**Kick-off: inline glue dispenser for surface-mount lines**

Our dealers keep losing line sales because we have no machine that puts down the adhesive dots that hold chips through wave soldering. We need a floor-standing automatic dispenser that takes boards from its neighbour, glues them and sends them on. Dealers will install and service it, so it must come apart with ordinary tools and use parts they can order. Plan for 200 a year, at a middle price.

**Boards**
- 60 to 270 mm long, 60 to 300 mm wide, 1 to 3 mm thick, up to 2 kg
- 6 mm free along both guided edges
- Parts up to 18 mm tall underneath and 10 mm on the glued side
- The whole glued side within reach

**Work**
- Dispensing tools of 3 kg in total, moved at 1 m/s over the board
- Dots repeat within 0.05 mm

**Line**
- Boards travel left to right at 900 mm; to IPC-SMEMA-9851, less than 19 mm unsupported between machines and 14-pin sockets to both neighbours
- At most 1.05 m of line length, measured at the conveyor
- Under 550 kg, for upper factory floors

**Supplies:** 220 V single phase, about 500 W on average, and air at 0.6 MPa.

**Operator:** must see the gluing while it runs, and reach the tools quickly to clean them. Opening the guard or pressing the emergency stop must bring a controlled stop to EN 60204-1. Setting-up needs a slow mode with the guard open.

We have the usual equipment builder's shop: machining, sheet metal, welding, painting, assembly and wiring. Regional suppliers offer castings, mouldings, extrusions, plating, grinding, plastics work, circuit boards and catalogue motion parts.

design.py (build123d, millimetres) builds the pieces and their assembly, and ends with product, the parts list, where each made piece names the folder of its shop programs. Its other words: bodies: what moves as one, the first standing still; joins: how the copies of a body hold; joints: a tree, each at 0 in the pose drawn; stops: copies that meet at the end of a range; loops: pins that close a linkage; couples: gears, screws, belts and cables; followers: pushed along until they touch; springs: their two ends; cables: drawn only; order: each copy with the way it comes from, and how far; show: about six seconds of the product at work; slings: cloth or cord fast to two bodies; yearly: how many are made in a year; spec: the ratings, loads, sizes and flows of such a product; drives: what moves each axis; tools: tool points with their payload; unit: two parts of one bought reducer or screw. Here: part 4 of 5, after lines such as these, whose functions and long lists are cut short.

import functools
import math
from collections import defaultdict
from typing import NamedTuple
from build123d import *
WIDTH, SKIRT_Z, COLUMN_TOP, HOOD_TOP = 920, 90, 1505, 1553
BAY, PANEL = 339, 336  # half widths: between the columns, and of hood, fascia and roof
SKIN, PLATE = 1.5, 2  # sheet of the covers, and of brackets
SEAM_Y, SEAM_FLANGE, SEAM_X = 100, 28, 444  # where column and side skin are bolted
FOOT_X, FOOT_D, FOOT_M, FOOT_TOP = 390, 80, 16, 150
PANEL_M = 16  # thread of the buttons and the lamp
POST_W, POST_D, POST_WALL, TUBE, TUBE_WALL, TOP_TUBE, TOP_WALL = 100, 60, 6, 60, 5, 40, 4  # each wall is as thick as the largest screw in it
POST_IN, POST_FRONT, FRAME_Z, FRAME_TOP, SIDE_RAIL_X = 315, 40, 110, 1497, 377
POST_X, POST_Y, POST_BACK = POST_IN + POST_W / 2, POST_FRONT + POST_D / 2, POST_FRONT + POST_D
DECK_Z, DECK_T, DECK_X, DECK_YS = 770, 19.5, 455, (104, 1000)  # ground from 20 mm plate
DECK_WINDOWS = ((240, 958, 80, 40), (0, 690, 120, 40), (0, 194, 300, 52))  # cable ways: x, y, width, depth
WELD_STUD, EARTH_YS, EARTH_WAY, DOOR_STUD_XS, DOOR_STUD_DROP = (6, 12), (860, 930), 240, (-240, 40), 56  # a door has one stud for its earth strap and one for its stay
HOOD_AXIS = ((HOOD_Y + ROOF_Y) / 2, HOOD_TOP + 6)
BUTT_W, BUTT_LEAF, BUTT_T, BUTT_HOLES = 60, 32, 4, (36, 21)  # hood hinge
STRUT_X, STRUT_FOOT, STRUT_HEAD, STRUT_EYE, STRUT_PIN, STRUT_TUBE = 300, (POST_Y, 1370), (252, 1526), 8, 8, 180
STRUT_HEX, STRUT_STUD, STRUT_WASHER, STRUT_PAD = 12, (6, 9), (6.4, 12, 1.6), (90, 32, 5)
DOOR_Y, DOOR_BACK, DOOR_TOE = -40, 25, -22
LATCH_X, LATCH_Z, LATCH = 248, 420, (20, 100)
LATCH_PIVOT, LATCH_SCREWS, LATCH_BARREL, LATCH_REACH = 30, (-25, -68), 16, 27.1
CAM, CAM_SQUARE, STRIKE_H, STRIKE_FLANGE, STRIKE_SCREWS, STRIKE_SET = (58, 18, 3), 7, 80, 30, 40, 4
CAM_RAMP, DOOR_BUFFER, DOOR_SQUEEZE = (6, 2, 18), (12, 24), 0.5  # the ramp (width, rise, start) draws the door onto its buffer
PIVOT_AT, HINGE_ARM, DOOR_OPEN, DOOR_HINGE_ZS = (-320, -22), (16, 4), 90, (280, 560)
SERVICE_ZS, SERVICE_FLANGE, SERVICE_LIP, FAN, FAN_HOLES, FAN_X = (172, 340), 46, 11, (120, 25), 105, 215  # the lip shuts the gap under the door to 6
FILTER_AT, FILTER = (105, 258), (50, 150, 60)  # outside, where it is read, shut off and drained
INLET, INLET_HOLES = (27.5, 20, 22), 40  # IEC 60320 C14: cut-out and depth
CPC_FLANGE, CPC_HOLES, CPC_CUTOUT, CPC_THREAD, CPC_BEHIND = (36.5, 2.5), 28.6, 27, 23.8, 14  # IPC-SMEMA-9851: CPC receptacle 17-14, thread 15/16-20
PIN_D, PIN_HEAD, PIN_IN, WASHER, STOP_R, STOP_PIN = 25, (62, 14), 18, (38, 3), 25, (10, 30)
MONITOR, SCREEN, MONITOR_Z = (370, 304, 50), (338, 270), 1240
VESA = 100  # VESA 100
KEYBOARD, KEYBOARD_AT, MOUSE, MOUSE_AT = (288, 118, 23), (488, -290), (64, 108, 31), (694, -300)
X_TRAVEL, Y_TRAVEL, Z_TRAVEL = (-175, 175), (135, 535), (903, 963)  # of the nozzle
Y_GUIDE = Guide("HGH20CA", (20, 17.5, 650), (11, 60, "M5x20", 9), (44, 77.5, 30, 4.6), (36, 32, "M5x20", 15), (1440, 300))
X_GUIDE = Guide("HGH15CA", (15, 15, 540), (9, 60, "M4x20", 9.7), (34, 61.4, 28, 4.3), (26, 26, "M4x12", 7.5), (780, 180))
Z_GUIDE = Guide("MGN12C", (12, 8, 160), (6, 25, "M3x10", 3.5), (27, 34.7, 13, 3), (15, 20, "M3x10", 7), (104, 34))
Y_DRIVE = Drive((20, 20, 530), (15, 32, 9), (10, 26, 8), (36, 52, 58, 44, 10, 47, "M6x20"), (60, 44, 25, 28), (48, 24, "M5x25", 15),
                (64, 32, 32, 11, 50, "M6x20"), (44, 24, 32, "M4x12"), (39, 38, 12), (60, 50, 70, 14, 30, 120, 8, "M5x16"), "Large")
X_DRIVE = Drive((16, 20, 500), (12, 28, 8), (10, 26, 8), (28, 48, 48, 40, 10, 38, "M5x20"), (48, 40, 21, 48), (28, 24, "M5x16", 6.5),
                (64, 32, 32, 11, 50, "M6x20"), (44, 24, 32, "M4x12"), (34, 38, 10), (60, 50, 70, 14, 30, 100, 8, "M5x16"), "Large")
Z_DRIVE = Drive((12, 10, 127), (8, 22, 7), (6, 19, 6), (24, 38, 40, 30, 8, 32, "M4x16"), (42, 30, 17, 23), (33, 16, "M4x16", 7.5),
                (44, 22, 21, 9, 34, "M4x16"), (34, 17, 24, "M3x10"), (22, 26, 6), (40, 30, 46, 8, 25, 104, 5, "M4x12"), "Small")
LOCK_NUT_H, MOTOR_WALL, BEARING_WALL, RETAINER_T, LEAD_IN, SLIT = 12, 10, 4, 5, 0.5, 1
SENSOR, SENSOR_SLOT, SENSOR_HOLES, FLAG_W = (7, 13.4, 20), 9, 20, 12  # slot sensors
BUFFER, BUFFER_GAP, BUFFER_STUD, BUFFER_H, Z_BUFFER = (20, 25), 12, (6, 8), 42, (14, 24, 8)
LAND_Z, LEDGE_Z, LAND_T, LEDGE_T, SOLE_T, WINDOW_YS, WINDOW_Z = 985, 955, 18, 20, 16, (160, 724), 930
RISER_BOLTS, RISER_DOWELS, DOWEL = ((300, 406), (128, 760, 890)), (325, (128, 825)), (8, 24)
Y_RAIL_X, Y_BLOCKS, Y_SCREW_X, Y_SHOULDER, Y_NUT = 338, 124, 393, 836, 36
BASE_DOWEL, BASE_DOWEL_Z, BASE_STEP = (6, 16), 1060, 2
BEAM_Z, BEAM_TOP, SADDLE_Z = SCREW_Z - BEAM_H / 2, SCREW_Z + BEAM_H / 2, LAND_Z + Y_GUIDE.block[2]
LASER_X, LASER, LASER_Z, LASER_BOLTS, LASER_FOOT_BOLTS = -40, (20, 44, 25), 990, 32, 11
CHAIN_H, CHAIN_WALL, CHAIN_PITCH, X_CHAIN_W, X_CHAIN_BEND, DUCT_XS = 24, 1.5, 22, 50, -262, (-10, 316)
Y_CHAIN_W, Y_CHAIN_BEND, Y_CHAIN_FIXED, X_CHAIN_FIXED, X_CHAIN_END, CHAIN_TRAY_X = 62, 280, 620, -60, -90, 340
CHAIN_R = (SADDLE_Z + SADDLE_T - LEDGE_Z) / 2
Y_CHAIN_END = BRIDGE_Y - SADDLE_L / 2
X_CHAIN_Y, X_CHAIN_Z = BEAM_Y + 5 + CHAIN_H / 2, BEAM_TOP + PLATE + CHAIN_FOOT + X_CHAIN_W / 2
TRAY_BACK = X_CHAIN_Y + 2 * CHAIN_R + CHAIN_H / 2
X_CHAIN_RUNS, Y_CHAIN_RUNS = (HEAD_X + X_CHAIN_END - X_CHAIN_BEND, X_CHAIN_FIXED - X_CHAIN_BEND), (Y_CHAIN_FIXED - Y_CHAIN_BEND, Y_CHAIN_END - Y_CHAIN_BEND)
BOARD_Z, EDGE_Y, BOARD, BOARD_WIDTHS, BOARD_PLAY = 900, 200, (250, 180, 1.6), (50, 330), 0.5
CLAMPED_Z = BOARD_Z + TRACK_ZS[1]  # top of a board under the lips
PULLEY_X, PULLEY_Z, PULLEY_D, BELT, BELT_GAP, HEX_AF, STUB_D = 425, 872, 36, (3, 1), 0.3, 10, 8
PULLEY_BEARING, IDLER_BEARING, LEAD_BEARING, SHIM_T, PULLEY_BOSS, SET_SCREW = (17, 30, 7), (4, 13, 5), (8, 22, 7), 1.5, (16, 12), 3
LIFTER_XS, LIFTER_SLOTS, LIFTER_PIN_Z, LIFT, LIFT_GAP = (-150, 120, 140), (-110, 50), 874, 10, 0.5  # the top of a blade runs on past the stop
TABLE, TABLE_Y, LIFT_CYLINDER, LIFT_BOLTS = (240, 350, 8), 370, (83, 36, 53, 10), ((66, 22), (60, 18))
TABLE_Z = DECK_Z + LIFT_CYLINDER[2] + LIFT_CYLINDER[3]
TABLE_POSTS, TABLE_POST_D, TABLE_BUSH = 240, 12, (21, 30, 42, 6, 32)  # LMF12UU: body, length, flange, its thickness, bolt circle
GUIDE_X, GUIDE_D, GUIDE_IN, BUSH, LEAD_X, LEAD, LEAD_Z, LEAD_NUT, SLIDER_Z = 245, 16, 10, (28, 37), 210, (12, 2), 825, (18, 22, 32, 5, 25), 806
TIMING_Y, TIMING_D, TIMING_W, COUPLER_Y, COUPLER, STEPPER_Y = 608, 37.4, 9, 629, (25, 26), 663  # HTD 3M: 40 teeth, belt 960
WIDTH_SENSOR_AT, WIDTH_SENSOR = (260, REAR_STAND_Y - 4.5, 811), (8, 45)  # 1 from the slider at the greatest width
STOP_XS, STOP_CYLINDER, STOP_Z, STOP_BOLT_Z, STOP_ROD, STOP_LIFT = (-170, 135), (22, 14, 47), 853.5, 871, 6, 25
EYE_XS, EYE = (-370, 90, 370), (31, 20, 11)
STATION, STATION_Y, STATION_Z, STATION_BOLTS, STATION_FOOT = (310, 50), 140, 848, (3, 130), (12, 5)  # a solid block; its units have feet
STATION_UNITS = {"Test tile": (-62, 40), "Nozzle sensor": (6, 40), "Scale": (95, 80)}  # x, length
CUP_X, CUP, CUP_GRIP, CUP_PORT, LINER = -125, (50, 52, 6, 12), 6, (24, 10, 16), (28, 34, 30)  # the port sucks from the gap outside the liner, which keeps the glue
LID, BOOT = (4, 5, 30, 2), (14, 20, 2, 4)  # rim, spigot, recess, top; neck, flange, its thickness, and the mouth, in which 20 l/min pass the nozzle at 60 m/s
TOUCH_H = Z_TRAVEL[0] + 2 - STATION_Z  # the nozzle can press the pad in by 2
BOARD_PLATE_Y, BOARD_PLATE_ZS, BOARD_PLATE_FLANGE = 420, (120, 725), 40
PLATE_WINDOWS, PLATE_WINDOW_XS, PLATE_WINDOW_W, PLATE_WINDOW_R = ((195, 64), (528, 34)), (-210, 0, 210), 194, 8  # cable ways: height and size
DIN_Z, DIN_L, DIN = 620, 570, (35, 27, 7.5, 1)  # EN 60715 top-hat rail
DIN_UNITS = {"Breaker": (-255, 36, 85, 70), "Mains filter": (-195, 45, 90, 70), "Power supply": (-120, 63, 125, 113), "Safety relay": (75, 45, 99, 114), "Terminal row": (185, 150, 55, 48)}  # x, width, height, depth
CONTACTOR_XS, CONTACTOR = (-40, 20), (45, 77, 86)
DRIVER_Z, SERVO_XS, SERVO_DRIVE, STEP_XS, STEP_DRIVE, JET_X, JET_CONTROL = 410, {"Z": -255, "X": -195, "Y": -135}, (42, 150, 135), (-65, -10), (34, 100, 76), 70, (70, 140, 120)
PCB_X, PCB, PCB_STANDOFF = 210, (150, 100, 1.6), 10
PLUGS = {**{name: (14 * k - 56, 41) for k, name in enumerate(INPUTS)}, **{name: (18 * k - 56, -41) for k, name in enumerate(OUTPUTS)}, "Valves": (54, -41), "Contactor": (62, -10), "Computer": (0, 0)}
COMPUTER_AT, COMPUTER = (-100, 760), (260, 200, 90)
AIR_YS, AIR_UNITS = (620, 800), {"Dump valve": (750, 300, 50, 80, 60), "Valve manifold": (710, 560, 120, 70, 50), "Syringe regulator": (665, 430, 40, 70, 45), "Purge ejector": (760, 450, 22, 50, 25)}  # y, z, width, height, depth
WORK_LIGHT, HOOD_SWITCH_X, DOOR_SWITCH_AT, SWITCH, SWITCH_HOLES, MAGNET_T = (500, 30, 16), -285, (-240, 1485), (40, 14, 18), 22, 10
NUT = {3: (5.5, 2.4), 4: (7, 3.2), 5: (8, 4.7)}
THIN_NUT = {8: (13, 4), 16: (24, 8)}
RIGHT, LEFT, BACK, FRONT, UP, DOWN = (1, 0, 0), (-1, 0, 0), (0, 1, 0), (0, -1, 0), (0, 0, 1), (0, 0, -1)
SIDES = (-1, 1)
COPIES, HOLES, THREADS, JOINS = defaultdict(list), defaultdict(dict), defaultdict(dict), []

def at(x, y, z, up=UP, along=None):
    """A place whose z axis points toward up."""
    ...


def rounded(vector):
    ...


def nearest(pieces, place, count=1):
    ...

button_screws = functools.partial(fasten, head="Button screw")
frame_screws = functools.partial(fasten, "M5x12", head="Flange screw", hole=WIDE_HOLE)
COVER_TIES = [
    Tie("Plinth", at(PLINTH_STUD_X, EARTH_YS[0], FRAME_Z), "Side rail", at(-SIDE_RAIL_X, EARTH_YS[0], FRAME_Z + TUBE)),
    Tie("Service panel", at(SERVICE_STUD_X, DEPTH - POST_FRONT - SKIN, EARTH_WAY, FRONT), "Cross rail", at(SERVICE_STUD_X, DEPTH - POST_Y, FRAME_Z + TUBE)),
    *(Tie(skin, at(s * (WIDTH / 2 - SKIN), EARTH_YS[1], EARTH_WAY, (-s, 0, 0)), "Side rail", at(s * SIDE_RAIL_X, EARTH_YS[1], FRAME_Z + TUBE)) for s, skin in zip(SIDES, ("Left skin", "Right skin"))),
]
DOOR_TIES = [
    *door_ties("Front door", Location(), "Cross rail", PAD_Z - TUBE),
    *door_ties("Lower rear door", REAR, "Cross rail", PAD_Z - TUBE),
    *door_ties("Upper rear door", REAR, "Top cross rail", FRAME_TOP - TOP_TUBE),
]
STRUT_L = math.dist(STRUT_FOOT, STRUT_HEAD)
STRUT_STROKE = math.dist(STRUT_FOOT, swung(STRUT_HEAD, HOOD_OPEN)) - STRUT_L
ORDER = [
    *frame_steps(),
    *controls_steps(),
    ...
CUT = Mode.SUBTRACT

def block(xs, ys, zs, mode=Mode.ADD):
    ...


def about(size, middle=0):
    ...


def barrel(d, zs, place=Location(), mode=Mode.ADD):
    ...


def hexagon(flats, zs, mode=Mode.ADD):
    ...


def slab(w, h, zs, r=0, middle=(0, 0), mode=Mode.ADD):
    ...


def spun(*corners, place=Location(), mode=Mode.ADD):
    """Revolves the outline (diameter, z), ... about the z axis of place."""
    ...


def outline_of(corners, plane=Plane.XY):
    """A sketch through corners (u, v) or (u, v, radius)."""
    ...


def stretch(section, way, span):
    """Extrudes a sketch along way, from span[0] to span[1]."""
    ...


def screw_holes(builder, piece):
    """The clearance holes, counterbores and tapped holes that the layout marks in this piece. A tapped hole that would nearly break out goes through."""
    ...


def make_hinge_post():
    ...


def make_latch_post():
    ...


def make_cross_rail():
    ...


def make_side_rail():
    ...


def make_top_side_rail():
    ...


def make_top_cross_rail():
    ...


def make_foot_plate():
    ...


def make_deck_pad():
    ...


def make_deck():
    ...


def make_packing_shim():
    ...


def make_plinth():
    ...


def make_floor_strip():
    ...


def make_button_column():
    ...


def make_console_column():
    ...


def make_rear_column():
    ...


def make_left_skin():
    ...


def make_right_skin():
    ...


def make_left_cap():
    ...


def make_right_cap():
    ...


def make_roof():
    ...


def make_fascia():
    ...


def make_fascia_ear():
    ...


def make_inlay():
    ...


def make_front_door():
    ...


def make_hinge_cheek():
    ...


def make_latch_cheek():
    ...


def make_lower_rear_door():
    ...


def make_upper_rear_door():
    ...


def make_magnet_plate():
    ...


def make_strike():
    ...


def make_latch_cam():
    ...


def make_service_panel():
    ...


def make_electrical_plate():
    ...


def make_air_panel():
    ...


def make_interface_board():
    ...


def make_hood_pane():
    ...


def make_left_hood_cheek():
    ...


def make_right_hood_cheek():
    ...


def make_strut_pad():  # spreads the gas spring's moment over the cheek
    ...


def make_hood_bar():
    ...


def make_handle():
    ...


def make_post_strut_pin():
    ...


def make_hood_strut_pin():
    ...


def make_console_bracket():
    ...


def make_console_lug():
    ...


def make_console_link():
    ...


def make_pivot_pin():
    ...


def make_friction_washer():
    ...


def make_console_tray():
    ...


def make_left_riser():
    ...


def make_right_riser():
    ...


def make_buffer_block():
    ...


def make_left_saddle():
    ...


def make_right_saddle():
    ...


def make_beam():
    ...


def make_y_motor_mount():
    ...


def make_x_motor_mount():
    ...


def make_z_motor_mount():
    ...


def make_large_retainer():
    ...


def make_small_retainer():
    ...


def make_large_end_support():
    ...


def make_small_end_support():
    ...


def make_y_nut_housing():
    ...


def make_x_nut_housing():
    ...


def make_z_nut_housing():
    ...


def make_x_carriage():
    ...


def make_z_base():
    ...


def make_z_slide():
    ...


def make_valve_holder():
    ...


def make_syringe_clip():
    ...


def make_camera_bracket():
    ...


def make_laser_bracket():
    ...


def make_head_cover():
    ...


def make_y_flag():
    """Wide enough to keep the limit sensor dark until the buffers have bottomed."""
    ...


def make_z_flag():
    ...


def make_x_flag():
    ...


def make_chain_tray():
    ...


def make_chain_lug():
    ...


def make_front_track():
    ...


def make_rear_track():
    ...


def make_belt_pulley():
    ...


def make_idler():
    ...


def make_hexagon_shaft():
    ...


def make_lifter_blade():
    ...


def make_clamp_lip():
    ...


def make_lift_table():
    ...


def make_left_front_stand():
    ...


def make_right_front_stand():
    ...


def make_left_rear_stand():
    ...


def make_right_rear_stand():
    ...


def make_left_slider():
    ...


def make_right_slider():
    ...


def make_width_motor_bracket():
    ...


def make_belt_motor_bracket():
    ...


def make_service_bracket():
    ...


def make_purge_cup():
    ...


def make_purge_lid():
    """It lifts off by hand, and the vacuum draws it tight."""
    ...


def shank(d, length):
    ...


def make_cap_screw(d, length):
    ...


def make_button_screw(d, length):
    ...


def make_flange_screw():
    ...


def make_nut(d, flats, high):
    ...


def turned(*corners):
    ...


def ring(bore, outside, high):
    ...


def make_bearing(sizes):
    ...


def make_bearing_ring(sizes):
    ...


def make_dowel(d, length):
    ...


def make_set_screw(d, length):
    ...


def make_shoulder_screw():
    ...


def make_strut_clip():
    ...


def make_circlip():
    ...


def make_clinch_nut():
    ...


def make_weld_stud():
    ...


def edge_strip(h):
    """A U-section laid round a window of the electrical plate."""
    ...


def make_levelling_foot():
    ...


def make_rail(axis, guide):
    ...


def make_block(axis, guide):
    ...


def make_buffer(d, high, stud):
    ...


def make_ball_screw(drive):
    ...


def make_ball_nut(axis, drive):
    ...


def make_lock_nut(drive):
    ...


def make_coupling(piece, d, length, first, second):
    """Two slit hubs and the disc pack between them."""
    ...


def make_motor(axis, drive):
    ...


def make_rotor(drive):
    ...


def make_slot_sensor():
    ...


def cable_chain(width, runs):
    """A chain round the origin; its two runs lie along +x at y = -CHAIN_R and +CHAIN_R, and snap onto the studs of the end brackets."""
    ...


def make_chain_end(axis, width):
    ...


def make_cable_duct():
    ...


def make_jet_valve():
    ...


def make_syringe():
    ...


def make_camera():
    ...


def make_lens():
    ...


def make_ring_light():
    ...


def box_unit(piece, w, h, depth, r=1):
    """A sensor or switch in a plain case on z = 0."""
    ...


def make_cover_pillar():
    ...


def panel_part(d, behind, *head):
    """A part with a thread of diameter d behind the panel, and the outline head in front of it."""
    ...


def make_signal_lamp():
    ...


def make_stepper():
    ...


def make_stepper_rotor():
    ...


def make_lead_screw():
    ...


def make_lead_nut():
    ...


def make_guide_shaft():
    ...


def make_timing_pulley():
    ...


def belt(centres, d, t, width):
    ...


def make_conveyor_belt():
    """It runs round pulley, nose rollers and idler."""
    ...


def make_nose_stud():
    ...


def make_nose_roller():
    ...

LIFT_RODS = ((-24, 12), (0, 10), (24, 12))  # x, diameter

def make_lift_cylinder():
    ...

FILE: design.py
def make_lift_piston():
    w, depth, high, t = LIFT_CYLINDER
    with BuildPart() as piston:
        slab(w - 2, depth - 6, (high, high + t), 2)
        for x, d in LIFT_RODS:
            barrel(d, (high - 34, high), Pos(x, 0))
        screw_holes(piston, "Lift piston")
    return piston.part


def make_flanged_bush():
    body, length, flange, t, _ = TABLE_BUSH
    with BuildPart() as bush:
        spun((TABLE_POST_D + 0.04, 0), (flange, 0), (flange, t), (body, t), (body, length), (TABLE_POST_D + 0.04, length))
        screw_holes(bush, "Flanged bush")
    return bush.part


def make_table_post():
    with BuildPart() as post:
        barrel(TABLE_POST_D, (DECK_Z - LIFT - TABLE_Z, 0))
        chamfer(post.edges().filter_by(GeomType.CIRCLE), LEAD_IN)
        screw_holes(post, "Table post")
    return post.part


def make_width_sensor():
    d, length = WIDTH_SENSOR
    return turned((0, 0), (d - 1, 0), (d, 0.5), (d, length - 5), (d - 2, length - 5), (d - 2, length), (0, length))


def make_stop_cylinder():
    w, depth, high = STOP_CYLINDER
    with BuildPart() as cylinder:
        block(about(w), (0, depth), about(high))
        barrel(STOP_ROD + 0.1, (4 - high / 2, high / 2), Pos(0, depth / 2), CUT)
        screw_holes(cylinder, "Stop cylinder")
    return cylinder.part


def make_stop_pin():
    with BuildPart() as pin:
        barrel(STOP_ROD, (4 - STOP_CYLINDER[2] / 2, BOARD_Z + 4 - STOP_LIFT - STOP_Z), Pos(0, STOP_CYLINDER[1] / 2))
    return pin.part


def station_case(piece, depth, high):
    """The case of a unit of the service station, with a foot at each end."""
    length, (out, t) = STATION_UNITS[piece][1], STATION_FOOT
    slab(length, depth, (0, high), 2)
    slab(length + 2 * out, 20, (0, t), 2)


def make_test_tile():
    top = CLAMPED_Z - STATION_Z
    with BuildPart() as tile:
        station_case("Test tile", 40, top - 3)
        slab(34, 34, (top - 3, top))  # white ceramic, level with a clamped board
        screw_holes(tile, "Test tile")
    return tile.part


def make_nozzle_sensor():
    with BuildPart() as sensor:
        station_case("Nozzle sensor", 40, 40)
        spun((0, 40), (22, 40), (22, 50), (12, 50), (12, TOUCH_H), (0, TOUCH_H))  # touch pad
        screw_holes(sensor, "Nozzle sensor")
    return sensor.part


def make_scale():
    top = Z_TRAVEL[0] - 1 - STATION_Z
    with BuildPart() as part:
        station_case("Scale", 50, 36)
        spun((0, 36), (10, 36), (10, 40), (34, 42), (34, 50), (31, 50), (31, 44), (0, 44))  # weighing dish
        spun((46, 36), (46, top), (10, top), (10, top - 1.5), (43, top - 1.5), (43, 36))  # draught shield, with a hole for the drops
        screw_holes(part, "Scale")
    return part.part


def make_purge_fitting():
    _, out, down = CUP_PORT
    outlet = at(0, 0, out, BACK)
    with BuildPart() as elbow:
        spun(*shank(5, 5), (8, 0), (8, out), (0, out))
        hexagon(9, (0, 4))
        barrel(11, (-5.5, down), outlet)
        barrel(2.5, (-5, out), mode=CUT)
        barrel(6, (-3, down), outlet, CUT)
    return elbow.part


def make_purge_liner():
    (foot, rim, high), wall = LINER, 0.6
    return turned((0, 0), (foot, 0), (rim, high), (rim - 2 * wall, high), (foot - 2 * wall, wall), (0, wall))


def make_purge_boot():
    (neck, flange, t, mouth), under = BOOT, -LID[3]
    return turned((mouth, t), (flange, t), (flange, 0), (neck, 0), (neck, under), (neck + 3, under), (neck, under - 2), (neck - 4, under - 2), (neck - 4, t - 1), (mouth, t - 1))


def make_workpiece():
    with BuildPart() as board:
        slab(BOARD[0], BOARD[1], (0, BOARD[2]), 2)
    return board.part


def make_din_rail():
    lips, back, high, t = DIN
    half = [(back / 2, 0), (back / 2, high - t), (lips / 2, high - t), (lips / 2, high), (back / 2 - t, high), (back / 2 - t, t)]
    with BuildPart() as rail:
        stretch(outline_of(half + [(-y, z) for y, z in half[::-1]], Plane.YZ), RIGHT, about(DIN_L))
        screw_holes(rail, "DIN rail")
    return rail.part


def din_unit(w, h, depth):
    """A case that clips round the rail's lips, with a terminal step at top and bottom."""
    lips, back, high, t = DIN
    with BuildPart() as case:
        block(about(w), about(h), (2, 0.7 * depth))
        block(about(w), about(0.55 * h), (2, depth))
        block(about(w), about(back + 4), (2, high), CUT)
        block(about(w), about(lips + 0.1), (high - t - 0.05, high), CUT)
    return case.part


def tabbed_unit(piece, w, h, depth, upright):
    """A case with two fixing tabs, above and below it or at its sides, and a raised connector strip."""
    with BuildPart() as case:
        slab(w, h, (0, depth - 6), 2)
        slab(0.5 * w, 0.8 * h, (depth - 6, depth))
        slab(*((min(w, 30), h + 32) if upright else (w + 32, min(h, 30))), (0, 3), 2)
        screw_holes(case, piece)
    return case.part


def make_filter_regulator():
    w, h, depth = FILTER
    with BuildPart() as part:
        slab(w + 32, 30, (0, 3), 2)
        block(about(w), about(40), (0, depth - 10))
        spun((0, -h * 0.6), (20, -h * 0.6), (38, -h * 0.5), (38, 30), (30, 30), (30, h * 0.4), (0, h * 0.4), place=at(0, 0, 25, BACK))  # bowl and knob
        barrel(34, (depth - 10, depth))  # gauge
        screw_holes(part, "Filter regulator")
    return part.part


def make_computer():
    w, depth, high = COMPUTER
    with BuildPart() as computer:
        slab(w, depth, (0, high - 12), 3)
        slab(w + 32, depth - 16, (0, 3), 3)
        with Locations((0, 0, high - 6)):
            with GridLocations(20, 0, 12, 1):
                Box(4, depth - 10, 12)
        screw_holes(computer, "Computer")
    return computer.part


def make_fan():
    side, deep = FAN
    with BuildPart() as fan:
        slab(side, side, (0, deep), 6)
        Hole(side / 2 - 3)
        barrel(42, (2, deep))
        with Locations((0, 0, deep - 1.5)):
            with PolarLocations(side / 4 + 8, 4, 45):
                Box(side / 2 - 14, 5, 3)
        with Locations((0, 0, 11)):
            with PolarLocations(36, 7):
                Box(36, 22, 1.5, rotation=(40, 0, 0))
        screw_holes(fan, "Fan")
    return fan.part


def make_isolator():
    with BuildPart() as switch:
        slab(64, 64, (0, 12), 4)
        barrel(44, (12, 18))
        block(about(44), about(10), (18, 34))
        barrel(34, (-50, 0))
        screw_holes(switch, "Isolator")
    return switch.part


def make_mains_inlet():
    w, h, depth = INLET
    with BuildPart() as inlet:
        slab(INLET_HOLES + 10, h + 3, (0, 3), 4)
        slab(w - 0.4, h - 0.4, (-depth, 0), 2)
        slab(w - 3.5, h - 4, (-14, 3), 2, mode=CUT)
        for x, y in ((-7, 2), (0, -2), (7, 2)):
            slab(2, 4, (-14, 0), middle=(x, y))
        screw_holes(inlet, "Mains inlet")
    return inlet.part


def make_smema_socket():
    side, t = CPC_FLANGE
    with BuildPart() as socket:
        slab(side, side, (0, t), 3)
        spun((0, -CPC_BEHIND), (CPC_CUTOUT - 0.6, -CPC_BEHIND), (CPC_CUTOUT - 0.6, t), (CPC_THREAD, t), (CPC_THREAD, 16), (19, 16), (19, 6), (0, 6))
        screw_holes(socket, "SMEMA socket")
    return socket.part


def make_earth_stud():
    with BuildPart() as stud:
        spun(*shank(5, POST_WALL), (10, 0), (10, 2), (5, 2), (5, 14), (0, 14))  # serrated washer and ring terminals
        hexagon(8, (2, 10))
    return stud.part


def make_door_hinge():
    (w, t), seat_x, back = HINGE_ARM, -POST_IN - PIVOT_AT[0], POST_Y - PIVOT_AT[1]
    with BuildPart() as hinge:
        stretch(outline_of([(-w / 2, 0), (w / 2, 0), (w / 2, 30), (seat_x + 15, 50), (seat_x + 15, back + 20), (seat_x, back + 20), (seat_x, 56), (-w / 2, 45)]), UP, about(t))
        barrel(w, about(t))
        Hole(3.05)
        block((seat_x, seat_x + 3), about(40, back), about(50))
        screw_holes(hinge, "Door hinge")
    return hinge.part


def make_door_hinge_leaf():
    skin, gap = DOOR_Y + SKIN - PIVOT_AT[1], HINGE_ARM[1] / 2 + 0.1
    with BuildPart() as leaf:
        block((-6, 30), (skin, skin + 3), about(28))
        for s in SIDES:
            barrel(12, (s * gap, s * 14))
            block(about(12), (skin, 0), (s * gap, s * 14))
        barrel(6, about(28))
    return leaf.part


def make_latch():
    with BuildPart() as latch:
        slab(*LATCH, (0, 6), 2, (0, -LATCH_PIVOT))
        barrel(LATCH_BARREL, (0.2 - LATCH_REACH, 0))
        Hole(5.55)
        block((-1.5, 8.5), (-8.5, 1.5), (3, 6), CUT)  # the quarter turn of the lever's lug
        screw_holes(latch, "Latch")
    return latch.part


def make_latch_lever():
    with BuildPart() as lever:
        slab(LATCH[0] - 2, LATCH[1] - 2, (6.1, 10), 2, (0, -LATCH_PIVOT))
        barrel(11, (-LATCH_REACH, 6.1))
        block((0, 8), about(3), (3.1, 6.1))
        slab(CAM_SQUARE, CAM_SQUARE, (0.2 - LATCH_REACH - CAM[2], -LATCH_REACH))
        screw_holes(lever, "Latch lever")
    return lever.part


def butt_leaf(piece, s, knuckles):
    r, axis = HOOD_AXIS[1] - HOOD_TOP, at(0, 0, 0, RIGHT)
    with BuildPart() as leaf:
        block(about(BUTT_W), (s * (r + 1), s * BUTT_LEAF), (-r, BUTT_T - r))
        for xs in knuckles:
            barrel(2 * r, xs, axis)
            block(xs, (s * 1, s * (r + 1)), (-r, BUTT_T - r))
        barrel(6 if s > 0 else 6.1, about(BUTT_W), axis, Mode.ADD if s > 0 else CUT)
        screw_holes(leaf, piece)
    return leaf.part


def make_hood_hinge():
    return butt_leaf("Hood hinge", 1, [(s * (BUTT_W / 4 + 0.1), s * BUTT_W / 2) for s in SIDES])


def make_hood_hinge_leaf():
    return butt_leaf("Hood hinge leaf", -1, [about(BUTT_W / 2)])


def strut_eye(z):
    barrel(2 * STRUT_PIN, about(STRUT_EYE), at(0, 0, z, RIGHT))
    barrel(STRUT_PIN + 0.05, about(2 * STRUT_EYE), at(0, 0, z, RIGHT), CUT)


def make_strut_rod():
    piston = STRUT_L - STRUT_TUBE + 12 + STRUT_STROKE
    with BuildPart() as rod:
        spun((0, 6), (7, 6), (7, piston), (14.9, piston), (14.9, piston + 8), (0, piston + 8))
        strut_eye(0)
    return rod.part


def make_strut_tube():
    mouth, end = STRUT_L - STRUT_TUBE, STRUT_L - 14
    with BuildPart() as tube:
        spun((7.1, mouth), (18, mouth), (18, end), (7, end), (7, STRUT_L - 6), (0, STRUT_L - 6), (0, end - 6), (15, end - 6), (15, mouth + 12), (7.1, mouth + 12))
        strut_eye(STRUT_L)
    return tube.part


def make_monitor():
    w, h, depth = MONITOR
    with BuildPart() as monitor:
        slab(VESA + 30, VESA + 30, (0, 8), 10)
        slab(w - 50, h - 50, (8, depth - 20), 20)
        slab(w, h, (depth - 20, depth), 8)
        fillet(monitor.edges().group_by(Axis.Z)[-1], 2)
        with BuildSketch(Plane.XY.offset(depth)):
            Rectangle(SCREEN[0] + 6, SCREEN[1] + 6)
        extrude(amount=-3, taper=45, mode=CUT)
        screw_holes(monitor, "Monitor")
    return monitor.part


def make_keyboard():
    w, depth, high = KEYBOARD
    with BuildPart() as keyboard:
        slab(w, depth, (0, high - 5), 5)
        with BuildSketch(Plane.XY.offset(high - 5)):
            with Locations((0, 9.5)):
                with GridLocations(19, 19, 14, 4):
                    Rectangle(16, 16)
            with Locations((0, -38)):
                Rectangle(111, 16)
                with GridLocations(190, 0, 2, 1):
                    with GridLocations(19, 0, 4, 1):
                        Rectangle(16, 16)
        extrude(amount=5)
    return keyboard.part


def make_mouse():
    w, length, high = MOUSE
    with BuildPart() as mouse:
        slab(w, length, (0, high), 22)
        fillet(mouse.edges().group_by(Axis.Z)[-1], 10)
        barrel(16, about(6), at(0, 28, high - 6, RIGHT))
    return mouse.part


def placed(piece, shape):
    return [copy.place * shape for copy in COPIES[piece]]


if __name__ == "__main__":
    assembly = Compound(children=[
        *placed("Hinge post", make_hinge_post()),  # Hinge post
        *placed("Latch post", make_latch_post()),  # Latch post
        *placed("Foot plate", make_foot_plate()),  # Foot plate
        *placed("Cross rail", make_cross_rail()),  # Cross rail
        *placed("Side rail", make_side_rail()),  # Side rail
        *placed("Top side rail", make_top_side_rail()),  # Top side rail
        *placed("Top cross rail", make_top_cross_rail()),  # Top cross rail
        *placed("Deck pad", make_deck_pad()),  # Deck pad
        *placed("Weld stud", make_weld_stud()),  # Weld stud
        *placed("Plinth", make_plinth()),  # Plinth
        *placed("Packing shim", make_packing_shim()),  # Packing shim
        *placed("Levelling foot", make_levelling_foot()),  # Levelling foot
        *placed("Foot nut", make_nut(FOOT_M, *THIN_NUT[FOOT_M])),  # Foot nut
        *placed("Electrical plate", make_electrical_plate()),  # Electrical plate
        *placed("Board standoff", ring(3, 4.2, PCB_STANDOFF)),  # Board standoff
        *placed("Clinch nut", make_clinch_nut()),  # Clinch nut
        *placed("DIN rail", make_din_rail()),  # DIN rail
        *placed("Large edge strip", edge_strip(PLATE_WINDOWS[0][1])),  # Large edge strip
        *placed("Small edge strip", edge_strip(PLATE_WINDOWS[1][1])),  # Small edge strip
        *placed("Breaker", din_unit(*DIN_UNITS["Breaker"][1:])),  # Breaker
        *placed("Mains filter", din_unit(*DIN_UNITS["Mains filter"][1:])),  # Mains filter
        *placed("Power supply", din_unit(*DIN_UNITS["Power supply"][1:])),  # Power supply
        *placed("Contactor", din_unit(*CONTACTOR)),  # Contactor
        *placed("Safety relay", din_unit(*DIN_UNITS["Safety relay"][1:])),  # Safety relay
        *placed("Terminal row", din_unit(*DIN_UNITS["Terminal row"][1:])),  # Terminal row
        *placed("Servo drive", tabbed_unit("Servo drive", *SERVO_DRIVE, True)),  # Servo drive
        *placed("Stepper driver", tabbed_unit("Stepper driver", *STEP_DRIVE, True)),  # Stepper driver
        *placed("Jet controller", tabbed_unit("Jet controller", *JET_CONTROL, True)),  # Jet controller
        *placed("Interface board", make_interface_board()),  # Interface board
        *placed("Air panel", make_air_panel()),  # Air panel
        *placed("Filter regulator", make_filter_regulator()),  # Filter regulator
        *placed("Dump valve", tabbed_unit("Dump valve", *AIR_UNITS["Dump valve"][2:], False)),  # Dump valve
        *placed("Valve manifold", tabbed_unit("Valve manifold", *AIR_UNITS["Valve manifold"][2:], False)),  # Valve manifold
        *placed("Syringe regulator", tabbed_unit("Syringe regulator", *AIR_UNITS["Syringe regulator"][2:], False)),  # Syringe regulator
        *placed("Purge ejector", tabbed_unit("Purge ejector", *AIR_UNITS["Purge ejector"][2:], False)),  # Purge ejector
        *placed("Computer", make_computer()),  # Computer
        *placed("Nut M3", make_nut(3, *NUT[3])),  # Nut M3
        *placed("Nut M4", make_nut(4, *NUT[4])),  # Nut M4
        *placed("Earth stud", make_earth_stud()),  # Earth stud
        *placed("Work light", tabbed_unit("Work light", *WORK_LIGHT, False)),  # Work light
        *placed("Door switch", box_unit("Door switch", *SWITCH)),  # Door switch
        *placed("Deck", make_deck()),  # Deck
        *placed("Lift cylinder", make_lift_cylinder()),  # Lift cylinder
        *placed("Lift piston", make_lift_piston()),  # Lift piston
        *placed("Flanged bush", make_flanged_bush()),  # Flanged bush
        *placed("Lift table", make_lift_table()),  # Lift table
        *placed("Table post", make_table_post()),  # Table post
        *placed("Left front stand", make_left_front_stand()),  # Left front stand
        *placed("Lead screw bearing", make_bearing(LEAD_BEARING)),  # Lead screw bearing
        *placed("Lead screw bearing ring", make_bearing_ring(LEAD_BEARING)),  # Lead screw bearing ring
        *placed("Right front stand", make_right_front_stand()),  # Right front stand
        *placed("Guide shaft", make_guide_shaft()),  # Guide shaft
        *placed("Left slider", make_left_slider()),  # Left slider
        *placed("Ball bush", ring(GUIDE_D + 0.04, *BUSH)),  # Ball bush
        *placed("Lead nut", make_lead_nut()),  # Lead nut
        *placed("Lead screw", make_lead_screw()),  # Lead screw
        *placed("Right slider", make_right_slider()),  # Right slider
        *placed("Left rear stand", make_left_rear_stand()),  # Left rear stand
        *placed("Timing pulley", make_timing_pulley()),  # Timing pulley
        *placed("Set screw", make_set_screw(4, 6)),  # Set screw
        *placed("Small set screw", make_set_screw(SET_SCREW, SET_SCREW)),  # Small set screw
        *placed("Right rear stand", make_right_rear_stand()),  # Right rear stand
        *placed("Width sensor", make_width_sensor()),  # Width sensor
        *placed("Bulkhead nut", make_nut(8, *THIN_NUT[8])),  # Bulkhead nut
        *placed("Timing belt", belt(2 * LEAD_X, TIMING_D, 1.5, TIMING_W)),  # Timing belt
        *placed("Width motor bracket", make_width_motor_bracket()),  # Width motor bracket
        *placed("Stepper", make_stepper()),  # Stepper
        *placed("Stepper rotor", make_stepper_rotor()),  # Stepper rotor
        *placed("Stepper coupling", make_coupling("Stepper coupling", *COUPLER, STUB_D, STUB_D)),  # Stepper coupling
        *placed("Front track", make_front_track()),  # Front track
        *placed("Pulley bearing", make_bearing(PULLEY_BEARING)),  # Pulley bearing
        *placed("Pulley bearing ring", make_bearing_ring(PULLEY_BEARING)),  # Pulley bearing ring
        *placed("Belt pulley", make_belt_pulley()),  # Belt pulley
        *placed("Circlip", make_circlip()),  # Circlip
        *placed("Idler shim", ring(4.1, 7, SHIM_T)),  # Idler shim
        *placed("Idler", make_idler()),  # Idler
        *placed("Idler bearing", make_bearing(IDLER_BEARING)),  # Idler bearing
        *placed("Idler bearing ring", make_bearing_ring(IDLER_BEARING)),  # Idler bearing ring
        *placed("Nose stud", make_nose_stud()),  # Nose stud
        *placed("Nose roller", make_nose_roller()),  # Nose roller
        *placed("Conveyor belt", make_conveyor_belt()),  # Conveyor belt
        *placed("Lifter blade", make_lifter_blade()),  # Lifter blade
        *placed("Shoulder screw", make_shoulder_screw()),  # Shoulder screw
        *placed("Clamp lip", make_clamp_lip()),  # Clamp lip
        *placed("Stop cylinder", make_stop_cylinder()),  # Stop cylinder
        *placed("Stop pin", make_stop_pin()),  # Stop pin
        *placed("Board sensor", box_unit("Board sensor", *EYE)),  # Board sensor
        *placed("Rear track", make_rear_track()),  # Rear track
        *placed("Hexagon shaft", make_hexagon_shaft()),  # Hexagon shaft
        *placed("Belt motor bracket", make_belt_motor_bracket()),  # Belt motor bracket
        *placed("Service bracket", make_service_bracket()),  # Service bracket
        *placed("Test tile", make_test_tile()),  # Test tile
        *placed("Nozzle sensor", make_nozzle_sensor()),  # Nozzle sensor
        *placed("Scale", make_scale()),  # Scale
        *placed("Purge cup", make_purge_cup()),  # Purge cup
        *placed("Purge fitting", make_purge_fitting()),  # Purge fitting
        *placed("Purge liner", make_purge_liner()),  # Purge liner
        *placed("Purge lid", make_purge_lid()),  # Purge lid
        *placed("Purge boot", make_purge_boot()),  # Purge boot
        *placed("Dowel", make_dowel(*DOWEL)),  # Dowel
        *placed("Small dowel", make_dowel(*BASE_DOWEL)),  # Small dowel
        *placed("Left riser", make_left_riser()),  # Left riser
        *placed("Right riser", make_right_riser()),  # Right riser
        *placed("Y rail", make_rail("Y", Y_GUIDE)),  # Y rail
        *placed("Y block", make_block("Y", Y_GUIDE)),  # Y block
        *placed("Buffer block", make_buffer_block()),  # Buffer block
        *placed("Large buffer", make_buffer(*BUFFER, BUFFER_STUD)),  # Large buffer
        *placed("Y nut housing", make_y_nut_housing()),  # Y nut housing
        *placed("Y ball nut", make_ball_nut("Y", Y_DRIVE)),  # Y ball nut
        *placed("Y ball screw", make_ball_screw(Y_DRIVE)),  # Y ball screw
        *placed("Y motor mount", make_y_motor_mount()),  # Y motor mount
        *placed("Y bearing", make_bearing(Y_DRIVE.bearing)),  # Y bearing
        *placed("Y bearing ring", make_bearing_ring(Y_DRIVE.bearing)),  # Y bearing ring
        *placed("Large retainer", make_large_retainer()),  # Large retainer
        *placed("Y lock nut", make_lock_nut(Y_DRIVE)),  # Y lock nut
        *placed("Y coupling", make_coupling("Y coupling", *Y_DRIVE.coupling, Y_DRIVE.motor[3])),  # Y coupling
        *placed("Y motor", make_motor("Y", Y_DRIVE)),  # Y motor
        *placed("Y rotor", make_rotor(Y_DRIVE)),  # Y rotor
        *placed("Large far bearing", make_bearing(Y_DRIVE.far)),  # Large far bearing
        *placed("Large far bearing ring", make_bearing_ring(Y_DRIVE.far)),  # Large far bearing ring
        *placed("Large end support", make_large_end_support()),  # Large end support
        *placed("Slot sensor", make_slot_sensor()),  # Slot sensor
        *placed("Beam", make_beam()),  # Beam
        *placed("X rail", make_rail("X", X_GUIDE)),  # X rail
        *placed("X block", make_block("X", X_GUIDE)),  # X block
        *placed("Left saddle", make_left_saddle()),  # Left saddle
        *placed("Right saddle", make_right_saddle()),  # Right saddle
        *placed("Y flag", make_y_flag()),  # Y flag
        *placed("X nut housing", make_x_nut_housing()),  # X nut housing
        *placed("X ball nut", make_ball_nut("X", X_DRIVE)),  # X ball nut
        *placed("X ball screw", make_ball_screw(X_DRIVE)),  # X ball screw
        *placed("X motor mount", make_x_motor_mount()),  # X motor mount
        *placed("X bearing", make_bearing(X_DRIVE.bearing)),  # X bearing
        *placed("X bearing ring", make_bearing_ring(X_DRIVE.bearing)),  # X bearing ring
        *placed("X lock nut", make_lock_nut(X_DRIVE)),  # X lock nut
        *placed("X coupling", make_coupling("X coupling", *X_DRIVE.coupling, X_DRIVE.motor[3])),  # X coupling
        *placed("X motor", make_motor("X", X_DRIVE)),  # X motor
        *placed("X rotor", make_rotor(X_DRIVE)),  # X rotor
        *placed("X carriage", make_x_carriage()),  # X carriage
        *placed("X flag", make_x_flag()),  # X flag
        *placed("Chain tray", make_chain_tray()),  # Chain tray
        *placed("Cable duct", make_cable_duct()),  # Cable duct
        *placed("X chain end", make_chain_end("X", X_CHAIN_W)),  # X chain end
        *placed("Chain lug", make_chain_lug()),  # Chain lug
        *placed("X chain", cable_chain(X_CHAIN_W, X_CHAIN_RUNS)),  # X chain
        *placed("Z base", make_z_base()),  # Z base
        *placed("Z rail", make_rail("Z", Z_GUIDE)),  # Z rail
        *placed("Z block", make_block("Z", Z_GUIDE)),  # Z block
        *placed("Small buffer", ring(*Z_BUFFER)),  # Small buffer
        *placed("Z nut housing", make_z_nut_housing()),  # Z nut housing
        *placed("Z ball nut", make_ball_nut("Z", Z_DRIVE)),  # Z ball nut
        *placed("Z ball screw", make_ball_screw(Z_DRIVE)),  # Z ball screw
        *placed("Z motor mount", make_z_motor_mount()),  # Z motor mount
        *placed("Z bearing", make_bearing(Z_DRIVE.bearing)),  # Z bearing
        *placed("Z bearing ring", make_bearing_ring(Z_DRIVE.bearing)),  # Z bearing ring
        *placed("Small retainer", make_small_retainer()),  # Small retainer
        *placed("Z lock nut", make_lock_nut(Z_DRIVE)),  # Z lock nut
        *placed("Z coupling", make_coupling("Z coupling", *Z_DRIVE.coupling, Z_DRIVE.motor[3])),  # Z coupling
        *placed("Z motor", make_motor("Z", Z_DRIVE)),  # Z motor
        *placed("Z rotor", make_rotor(Z_DRIVE)),  # Z rotor
        *placed("Small far bearing", make_bearing(Z_DRIVE.far)),  # Small far bearing
        *placed("Small far bearing ring", make_bearing_ring(Z_DRIVE.far)),  # Small far bearing ring
        *placed("Small end support", make_small_end_support()),  # Small end support
        *placed("Z slide", make_z_slide()),  # Z slide
        *placed("Z flag", make_z_flag()),  # Z flag
        *placed("Valve holder", make_valve_holder()),  # Valve holder
        *placed("Jet valve", make_jet_valve()),  # Jet valve
        *placed("Syringe clip", make_syringe_clip()),  # Syringe clip
        *placed("Syringe", make_syringe()),  # Syringe
        *placed("Camera bracket", make_camera_bracket()),  # Camera bracket
        *placed("Camera", make_camera()),  # Camera
        *placed("Lens", make_lens()),  # Lens
        *placed("Ring light", make_ring_light()),  # Ring light
        *placed("Laser bracket", make_laser_bracket()),  # Laser bracket
        *placed("Height sensor", box_unit("Height sensor", *LASER)),  # Height sensor
        *placed("Cover pillar", make_cover_pillar()),  # Cover pillar
        *placed("Head cover", make_head_cover()),  # Head cover
        *placed("Bulkhead socket", panel_part(8, 10, (12, 0), (12, 3), (9, 3), (9, 12), (0, 12))),  # Bulkhead socket
        *placed("Bulkhead union", panel_part(8, 10, (12, 0), (12, 3), (10, 3), (10, 10), (8, 10), (8, 12), (0, 12))),  # Bulkhead union
        *placed("Y chain end", make_chain_end("Y", Y_CHAIN_W)),  # Y chain end
        *placed("Y chain", cable_chain(Y_CHAIN_W, Y_CHAIN_RUNS)),  # Y chain
        *placed("Roof", make_roof()),  # Roof
        *placed("Left skin", make_left_skin()),  # Left skin
        *placed("Button column", make_button_column()),  # Button column
        *placed("Rear column", make_rear_column()),  # Rear column
        *placed("Console column", make_console_column()),  # Console column
        *placed("Nut M5", make_nut(5, *NUT[5])),  # Nut M5
        *placed("Left cap", make_left_cap()),  # Left cap
        *placed("Floor strip", make_floor_strip()),  # Floor strip
        *placed("Push button", panel_part(PANEL_M, 24, (19, 0), (19, 4), (17, 6), (14, 6), (14, 9), (0, 9))),  # Push button
        *placed("Stop button", panel_part(PANEL_M, 24, (26, 0), (26, 8), (18, 8), (18, 14), (40, 16), (40, 24), (34, 28), (0, 30))),  # Stop button
        *placed("Signal lamp", make_signal_lamp()),  # Signal lamp
        *placed("Panel nut", make_nut(PANEL_M, *THIN_NUT[PANEL_M])),  # Panel nut
        *placed("Right skin", make_right_skin()),  # Right skin
        *placed("Right cap", make_right_cap()),  # Right cap
        *placed("Grommet", turned((14, -SKIN - 2), (23, -SKIN - 2), (23, -SKIN), (20, -SKIN), (20, 0), (26, 0), (26, 2), (14, 2))),  # Grommet

        *placed("Service panel", make_service_panel()),  # Service panel
        *placed("Fan", make_fan()),  # Fan
        *placed("Isolator", make_isolator()),  # Isolator
        *placed("SMEMA socket", make_smema_socket()),  # SMEMA socket
        *placed("Key switch", panel_part(PANEL_M, 24, (19, 0), (19, 4), (15, 6), (15, 10), (0, 10))),  # Key switch
        *placed("Air inlet", panel_part(PANEL_M, 24, (22, 0), (22, 6), (15, 6), (15, 18), (8, 18), (8, 6), (0, 6))),  # Air inlet
        *placed("Mains inlet", make_mains_inlet()),  # Mains inlet
        *placed("Upper rear door", make_upper_rear_door()),  # Upper rear door
        *placed("Switch magnet", box_unit("Switch magnet", *SWITCH[:2], MAGNET_T)),  # Switch magnet
        *placed("Magnet plate", make_magnet_plate()),  # Magnet plate
        *placed("Door hinge", make_door_hinge()),  # Door hinge
        *placed("Door hinge leaf", make_door_hinge_leaf()),  # Door hinge leaf
        *placed("Latch", make_latch()),  # Latch
        *placed("Latch lever", make_latch_lever()),  # Latch lever
        *placed("Latch cam", make_latch_cam()),  # Latch cam
        *placed("Strike", make_strike()),  # Strike
        *placed("Door buffer", make_buffer(*DOOR_BUFFER, (4, 8))),  # Door buffer
        *placed("Lower rear door", make_lower_rear_door()),  # Lower rear door
        *placed("Front door", make_front_door()),  # Front door
        *placed("Hinge cheek", make_hinge_cheek()),  # Hinge cheek
        *placed("Latch cheek", make_latch_cheek()),  # Latch cheek
        *placed("Fascia", make_fascia()),  # Fascia
        *placed("Fascia ear", make_fascia_ear()),  # Fascia ear
        *placed("Inlay", make_inlay()),  # Inlay
        *placed("Rubber pad", turned((0, 0), (10, 0), (8.4, -3), (0, -3))),  # Rubber pad
        *placed("Hood switch", box_unit("Hood switch", *SWITCH)),  # Hood switch
        *placed("Hood bar", make_hood_bar()),  # Hood bar
        *placed("Left hood cheek", make_left_hood_cheek()),  # Left hood cheek
        *placed("Right hood cheek", make_right_hood_cheek()),  # Right hood cheek
        *placed("Strut pad", make_strut_pad()),  # Strut pad
        *placed("Hood pane", make_hood_pane()),  # Hood pane
        *placed("Handle", make_handle()),  # Handle
        *placed("Washer M6", ring(*STRUT_WASHER)),  # Washer M6
        *placed("Post strut pin", make_post_strut_pin()),  # Post strut pin
        *placed("Hood hinge", make_hood_hinge()),  # Hood hinge
        *placed("Hood hinge leaf", make_hood_hinge_leaf()),  # Hood hinge leaf
        *placed("Strut rod", make_strut_rod()),  # Strut rod
        *placed("Strut tube", make_strut_tube()),  # Strut tube
        *placed("Hood strut pin", make_hood_strut_pin()),  # Hood strut pin
        *placed("Strut clip", make_strut_clip()),  # Strut clip
        *placed("Console tray", make_console_tray()),  # Console tray
        *placed("Console lug", make_console_lug()),  # Console lug
        *placed("Stop dowel", make_dowel(*STOP_PIN)),  # Stop dowel
        *placed("Monitor", make_monitor()),  # Monitor
        *placed("Console bracket", make_console_bracket()),  # Console bracket
        *placed("Friction washer", make_friction_washer()),  # Friction washer
        *placed("Console link", make_console_link()),  # Console link
        *placed("Pivot pin", make_pivot_pin()),  # Pivot pin
        *placed("Keyboard", make_keyboard()),  # Keyboard
        *placed("Mouse", make_mouse()),  # Mouse
        *placed("Workpiece", make_workpiece()),  # Workpiece
        *placed("Button screw M3x6", make_button_screw(3, 6)),  # Button screw M3x6
        *placed("Button screw M3x8", make_button_screw(3, 8)),  # Button screw M3x8
        *placed("Button screw M3x10", make_button_screw(3, 10)),  # Button screw M3x10
        *placed("Button screw M4x6", make_button_screw(4, 6)),  # Button screw M4x6
        *placed("Button screw M4x8", make_button_screw(4, 8)),  # Button screw M4x8
        *placed("Button screw M4x10", make_button_screw(4, 10)),  # Button screw M4x10
        *placed("Button screw M4x25", make_button_screw(4, 25)),  # Button screw M4x25
        *placed("Button screw M4x35", make_button_screw(4, 35)),  # Button screw M4x35
        *placed("Button screw M5x8", make_button_screw(5, 8)),  # Button screw M5x8
        *placed("Button screw M5x10", make_button_screw(5, 10)),  # Button screw M5x10
        *placed("Button screw M5x12", make_button_screw(5, 12)),  # Button screw M5x12
        *placed("Button screw M5x16", make_button_screw(5, 16)),  # Button screw M5x16
        *placed("Button screw M6x16", make_button_screw(6, 16)),  # Button screw M6x16
        *placed("Flange screw M5x12", make_flange_screw()),  # Flange screw M5x12
        *placed("Cap screw M3x8", make_cap_screw(3, 8)),  # Cap screw M3x8
        *placed("Cap screw M3x10", make_cap_screw(3, 10)),  # Cap screw M3x10
        *placed("Cap screw M3x12", make_cap_screw(3, 12)),  # Cap screw M3x12
        *placed("Cap screw M3x16", make_cap_screw(3, 16)),  # Cap screw M3x16
        *placed("Cap screw M3x20", make_cap_screw(3, 20)),  # Cap screw M3x20
        *placed("Cap screw M3x30", make_cap_screw(3, 30)),  # Cap screw M3x30
        *placed("Cap screw M4x8", make_cap_screw(4, 8)),  # Cap screw M4x8
        *placed("Cap screw M4x10", make_cap_screw(4, 10)),  # Cap screw M4x10
        *placed("Cap screw M4x12", make_cap_screw(4, 12)),  # Cap screw M4x12
        *placed("Cap screw M4x16", make_cap_screw(4, 16)),  # Cap screw M4x16
        *placed("Cap screw M4x20", make_cap_screw(4, 20)),  # Cap screw M4x20
        *placed("Cap screw M4x60", make_cap_screw(4, 60)),  # Cap screw M4x60
        *placed("Cap screw M5x10", make_cap_screw(5, 10)),  # Cap screw M5x10
        *placed("Cap screw M5x12", make_cap_screw(5, 12)),  # Cap screw M5x12
        *placed("Cap screw M5x16", make_cap_screw(5, 16)),  # Cap screw M5x16
        *placed("Cap screw M5x20", make_cap_screw(5, 20)),  # Cap screw M5x20
        *placed("Cap screw M5x25", make_cap_screw(5, 25)),  # Cap screw M5x25
        *placed("Cap screw M5x30", make_cap_screw(5, 30)),  # Cap screw M5x30
        *placed("Cap screw M6x16", make_cap_screw(6, 16)),  # Cap screw M6x16
        *placed("Cap screw M6x20", make_cap_screw(6, 20)),  # Cap screw M6x20
        *placed("Cap screw M6x30", make_cap_screw(6, 30)),  # Cap screw M6x30
        *placed("Cap screw M6x65", make_cap_screw(6, 65)),  # Cap screw M6x65
        *placed("Cap screw M8x25", make_cap_screw(8, 25)),  # Cap screw M8x25
        *placed("Cap screw M8x30", make_cap_screw(8, 30)),  # Cap screw M8x30
        *placed("Cap screw M10x30", make_cap_screw(10, 30)),  # Cap screw M10x30
        *placed("Cap screw M10x35", make_cap_screw(10, 35)),  # Cap screw M10x35
    ])


# ---------------------------------------------------------------------------------------------------------------------
# Cables and air tubes
# The ties and tie mounts that hold them, and the plugs at their ends, are left out

class Corner(NamedTuple):
    point: Vector
    body: str
    radius: float


to = dict  # a move to new values of x, y or z; r gives its corner a radius


def corners(*way):
    """way: points, moves, corners, and names of the bodies that carry what follows."""
    found, body = [], "frame"
    for item in way:
        if isinstance(item, str):
            body = item
        elif isinstance(item, Corner):
            found.append(item)
            body = item.body
        elif isinstance(item, dict):
            found.append(Corner(Vector(*(item.get(axis, now) for axis, now in zip("xyz", found[-1].point))), body, item.get("r", 0)))
        else:
            found.append(Corner(Vector(item), body, 0))
    return found


def headings(way):
    """The direction before and after each corner."""
    runs = [(b.point - a.point).normalized() for a, b in zip(way, way[1:])]
    return list(zip(runs[:1] + runs, runs + runs[-1:]))


def cable(d, finish, *way):
    """Straight runs, and bends of four diameters' radius where there is room."""
    way, through = corners(*way), []
    room = [(b.point - a.point).length / (1 if k in (0, len(way) - 2) else 2) for k, (a, b) in enumerate(zip(way, way[1:]))]
    for k, (corner, (before, after)) in enumerate(zip(way, headings(way))):
        reach = min((corner.radius or 4 * d) * math.tan(math.radians(before.get_angle(after)) / 2), *room[max(k - 1, 0):k + 1])
        for point, heading in ((corner.point - before * reach, before), (corner.point + after * reach, after)):
            if not through or math.dist(point, through[-1][1]) > 0.5:
                through.append([corner.body, rounded(point), rounded(heading)])
    return {"d": d, "finish": finish, "through": through}


def lane(loom, across, layer=0):
    """The way of one cable in a flat loom, which starts lying along x."""
    offset, way = Vector(0, across * LANE, layer * LAYER), []
    for corner, (before, after) in zip(loom, headings(loom)):
        lean = offset.dot(after) / (1 + before.dot(after))
        way.append(corner._replace(point=corner.point + offset - before * lean))
        offset -= (before + after) * lean
    return way


def spot(piece, k, x=0, y=0, z=0):
    return (COPIES[piece][k - 1].place * Pos(x, y, z)).position


def plug(name):
    return spot("Interface board", 1, *PLUGS[name], PCB[2])


def din(piece, end, x=0, out=20, k=1):
    """A terminal on the top (end = 1) or the underside (-1) of a unit on the DIN rail."""
    return spot(piece, k, x, end * (CONTACTOR[1] if piece == "Contactor" else DIN_UNITS[piece][2]) / 2, out)


def case(piece, k, end, x=0, out=20):
    return spot(piece, k, x, end * {"Servo drive": SERVO_DRIVE, "Stepper driver": STEP_DRIVE, "Jet controller": JET_CONTROL}[piece][1] / 2, out)


def air_port(piece, along, up, out):
    """A port of a unit on the air panel, in shares of its half width, half height and depth."""
    _, _, w, h, depth = AIR_UNITS[piece]
    return spot(piece, 1, along * w / 2, up * h / 2, out * depth)


def computer(x):
    return COMPUTER_AT[0] + x, COMPUTER_AT[1] - COMPUTER[1] / 2, LOW


def motor_socket(axis, drive, k):
    return spot(f"{axis} motor", 1, 0, drive.motor[0] / 2 + 8, drive.motor[5] - (44, 14)[k])


def sensor_lead(axis, k, side):
    return spot("Slot sensor", 3 * "YXZ".index(axis) + k + 1, 0, side * SENSOR[1] / 2, SENSOR[2] - SENSOR_SLOT - 2)


def over(d, finish, a, b, level):
    """A link on the electrical plate that crosses at this level."""
    return cable(d, finish, a, to(z=level), to(x=b.X, y=b.Y), b)


def into_loom(start, way):
    """From a case's underside, or from a plug of the board, down into a loom."""
    return [start, to(y=way[0].point.Y), to(z=way[0].point.Z), *way[1:]] if start.Y > BOARD_PLATE_Y - 12 else [(start.X, way[0].point.Y, start.Z), to(z=way[0].point.Z), *way[1:]]


POWER, SIGNAL, SENSING, DC, SAFETY, EARTH, AIR = "#d9731e plastic", "#2f7d4a plastic", "grey plastic", "#24408e plastic", "yellow plastic", "#9ab52c plastic", "#3d8fd6 plastic"
MAINS = DATA = "black rubber"
LANE, LAYER, LOOM_Y, LOOM_ZS, LEFT_LOOM, LOW, MIDDLE, HIGH = 7.5, 3.3, 340, (190, 212), (-280, 1025), 178, PLATE_WINDOWS[1][0], 715
BEHIND, SIDE_WAY, OVER_DECK = BOARD_PLATE_Y + 60, (POST_IN + POST_W + WIDTH / 2 - SEAM_FLANGE) / 2, DECK_Z + 22
REAR_WAY, MIDDLE_WAY = (window[:2] for window in DECK_WINDOWS[:2])
GANTRY_LOOM = corners(
    (-PANEL, LOOM_Y, LOOM_ZS[1]), to(x=REAR_WAY[0]), to(y=REAR_WAY[1]), to(z=DECK_Z + 90), to(x=Y_SCREW_X), to(z=LEDGE_Z + CHAIN_H / 2), to(y=Y_CHAIN_FIXED),
    "bridge", to(y=Y_CHAIN_BEND - CHAIN_R, r=2 * CHAIN_R), to(z=BEAM_Z + CHAIN_H / 2, r=2 * CHAIN_R), to(y=Y_CHAIN_END + CHAIN_PITCH),
    to(y=TRAY_BACK - CHAIN_H / 2), to(z=X_CHAIN_Z), to(x=X_CHAIN_BEND - CHAIN_R, r=2 * CHAIN_R), to(y=X_CHAIN_Y, r=2 * CHAIN_R))
FRAME_LOOM = corners((PANEL, LOOM_Y, LOOM_ZS[0]), to(x=LEFT_LOOM[0]), to(y=LEFT_LOOM[1]), to(z=DECK_Z + 30))
ON_BRIDGE = 10  # corners of the gantry's loom up to the Y chain's moving end


def supply_cables():
    inlet, isolator, stud = spot("Mains inlet", 1, z=-INLET[2]), spot("Isolator", 1, z=-50), spot("Earth stud", 1, z=14)
    breaker, feed, earth = din("Breaker", -1, out=30), din("Mains filter", -1, -12, 25), din("Terminal row", -1, -60)
    found = [
        cable(8, MAINS, inlet, to(y=inlet.Y - 70), to(z=isolator.Z - 8), to(y=isolator.Y)),
        cable(8, MAINS, isolator + (0, 0, 8), to(y=900), to(x=breaker.X), to(y=BEHIND), to(z=MIDDLE), to(y=breaker.Y), breaker),
        cable(3, EARTH, inlet + (9, 0, 0), to(y=inlet.Y - 45), to(z=stud.Z), to(x=stud.X + 30), to(y=stud.Y), stud),
        cable(3, EARTH, stud, to(x=stud.X + 60), to(y=BEHIND + 20), to(z=MIDDLE), to(x=earth.X), to(y=earth.Y), earth),
        over(6, MAINS, din("Breaker", 1), din("Mains filter", 1), HIGH),
        over(6, MAINS, din("Mains filter", -1, 10, 42), din("Power supply", -1, out=42), MIDDLE),
        over(6, MAINS, din("Mains filter", -1, 0, 12), din("Contactor", -1, out=12), MIDDLE + 2),
        cable(6, MAINS, feed, to(z=MIDDLE), to(y=BEHIND), to(z=LOW), computer(feed.X - COMPUTER_AT[0])),
        over(6, MAINS, din("Contactor", 1), din("Contactor", 1, k=2), HIGH - 20),
        over(6, DC, din("Power supply", 1, out=10), din("Terminal row", 1, -20, 10), HIGH),
        over(4, DC, din("Terminal row", 1, -60), din("Safety relay", 1), HIGH - 15),
        over(4, DC, din("Terminal row", -1, -45, 28), din("Contactor", -1, 12, 28), MIDDLE + 22),
        over(4, DC, din("Contactor", 1, 12, 28), din("Contactor", 1, 12, 28, 2), HIGH - 30),
        over(4, DC, din("Contactor", -1, 16, 40, 2), case("Jet controller", 1, 1, out=40), MIDDLE),
        cable(4, DC, din("Contactor", -1, -14, 56, 2), to(z=MIDDLE + 10), to(y=LOOM_Y - 20), to(x=plug("Contactor").X), to(z=plug("Contactor").Z), plug("Contactor")),
        cable(4, DC, din("Terminal row", -1, 34, 28), to(z=MIDDLE + 30), to(y=LOOM_Y), to(x=plug("Supply").X, z=plug("Supply").Z), plug("Supply")),
    ]
    for k in (1, 2, 3):
        found.append(over(6, MAINS, din("Contactor", -1, 6, 62 - 8 * k, 2), case("Servo drive", k, 1, out=62 - 8 * k), MIDDLE - 8 + 4 * k))
        found.append(over(4, DC, din("Terminal row", -1, 5 * k - 72, 31), case("Servo drive", k, 1, out=31), MIDDLE - 12 + 5 * k))
    for k in (1, 2):
        fan, terminal = spot("Fan", k, -44, -44, FAN[1]), din("Terminal row", -1, 8 * k - 30)
        found.append(over(3, SAFETY, din("Safety relay", 1, out=38 + 8 * k), din("Contactor", 1, out=38 + 8 * k, k=k), HIGH - 10))
        found.append(over(4, DC, din("Contactor", -1, 16, 22 + 6 * k, 2), case("Stepper driver", k, 1, -8, 22 + 6 * k), MIDDLE - 20))
        found.append(cable(4, DC, terminal, to(z=MIDDLE), to(y=BEHIND), to(z=LOW), to(y=985 + 5 * k), to(x=fan.X - 40 * (k - 1), z=fan.Z), *([to(y=1040), to(x=fan.X)] * (k - 1)), fan))
    return found


def stud_tip(place):
    return (place * Pos(0, 0, WELD_STUD[1])).position


def door_loop(tie, d, finish, spare):
    """A loop that hangs behind the shut door. It is longer by spare than the way between its studs when the door is open."""
    door, rail = stud_tip(tie.on_cover), stud_tip(tie.on_rail)
    pivot = nearest("Door hinge", tie.on_cover)[0].place
    length = math.dist(stud_tip(pivot * Rot(0, 0, -DOOR_OPEN) * pivot.inverse() * tie.on_cover), rail) + spare
    turn = (tie.on_cover * Pos(0, 0, WELD_STUD[1] + 4 * d)).position
    r = abs(rail.Y - turn.Y) / 2
    low = (door.Z + rail.Z + 2 * math.pi * d - 4 * d + (math.pi - 2) * r - length) / 2
    return cable(d, finish, tie.cover.lower(), door, turn, to(z=low, r=r), "frame", to(y=rail.Y, r=r), rail)


def earth_wires_and_stays():
    ends = [(stud_tip(tie.on_cover), stud_tip(tie.on_rail)) for tie in COVER_TIES]
    return [
        over(3, EARTH, *ends[0], EARTH_WAY),
        *(cable(3, EARTH, cover, to(x=rail.X, y=rail.Y), rail) for cover, rail in ends[1:]),
        *(door_loop(tie, 3, EARTH, 80) for tie in DOOR_TIES[::2]),
        *(door_loop(tie, 2, "stainless steel", 0) for tie in DOOR_TIES[1::2]),  # wire rope
    ]
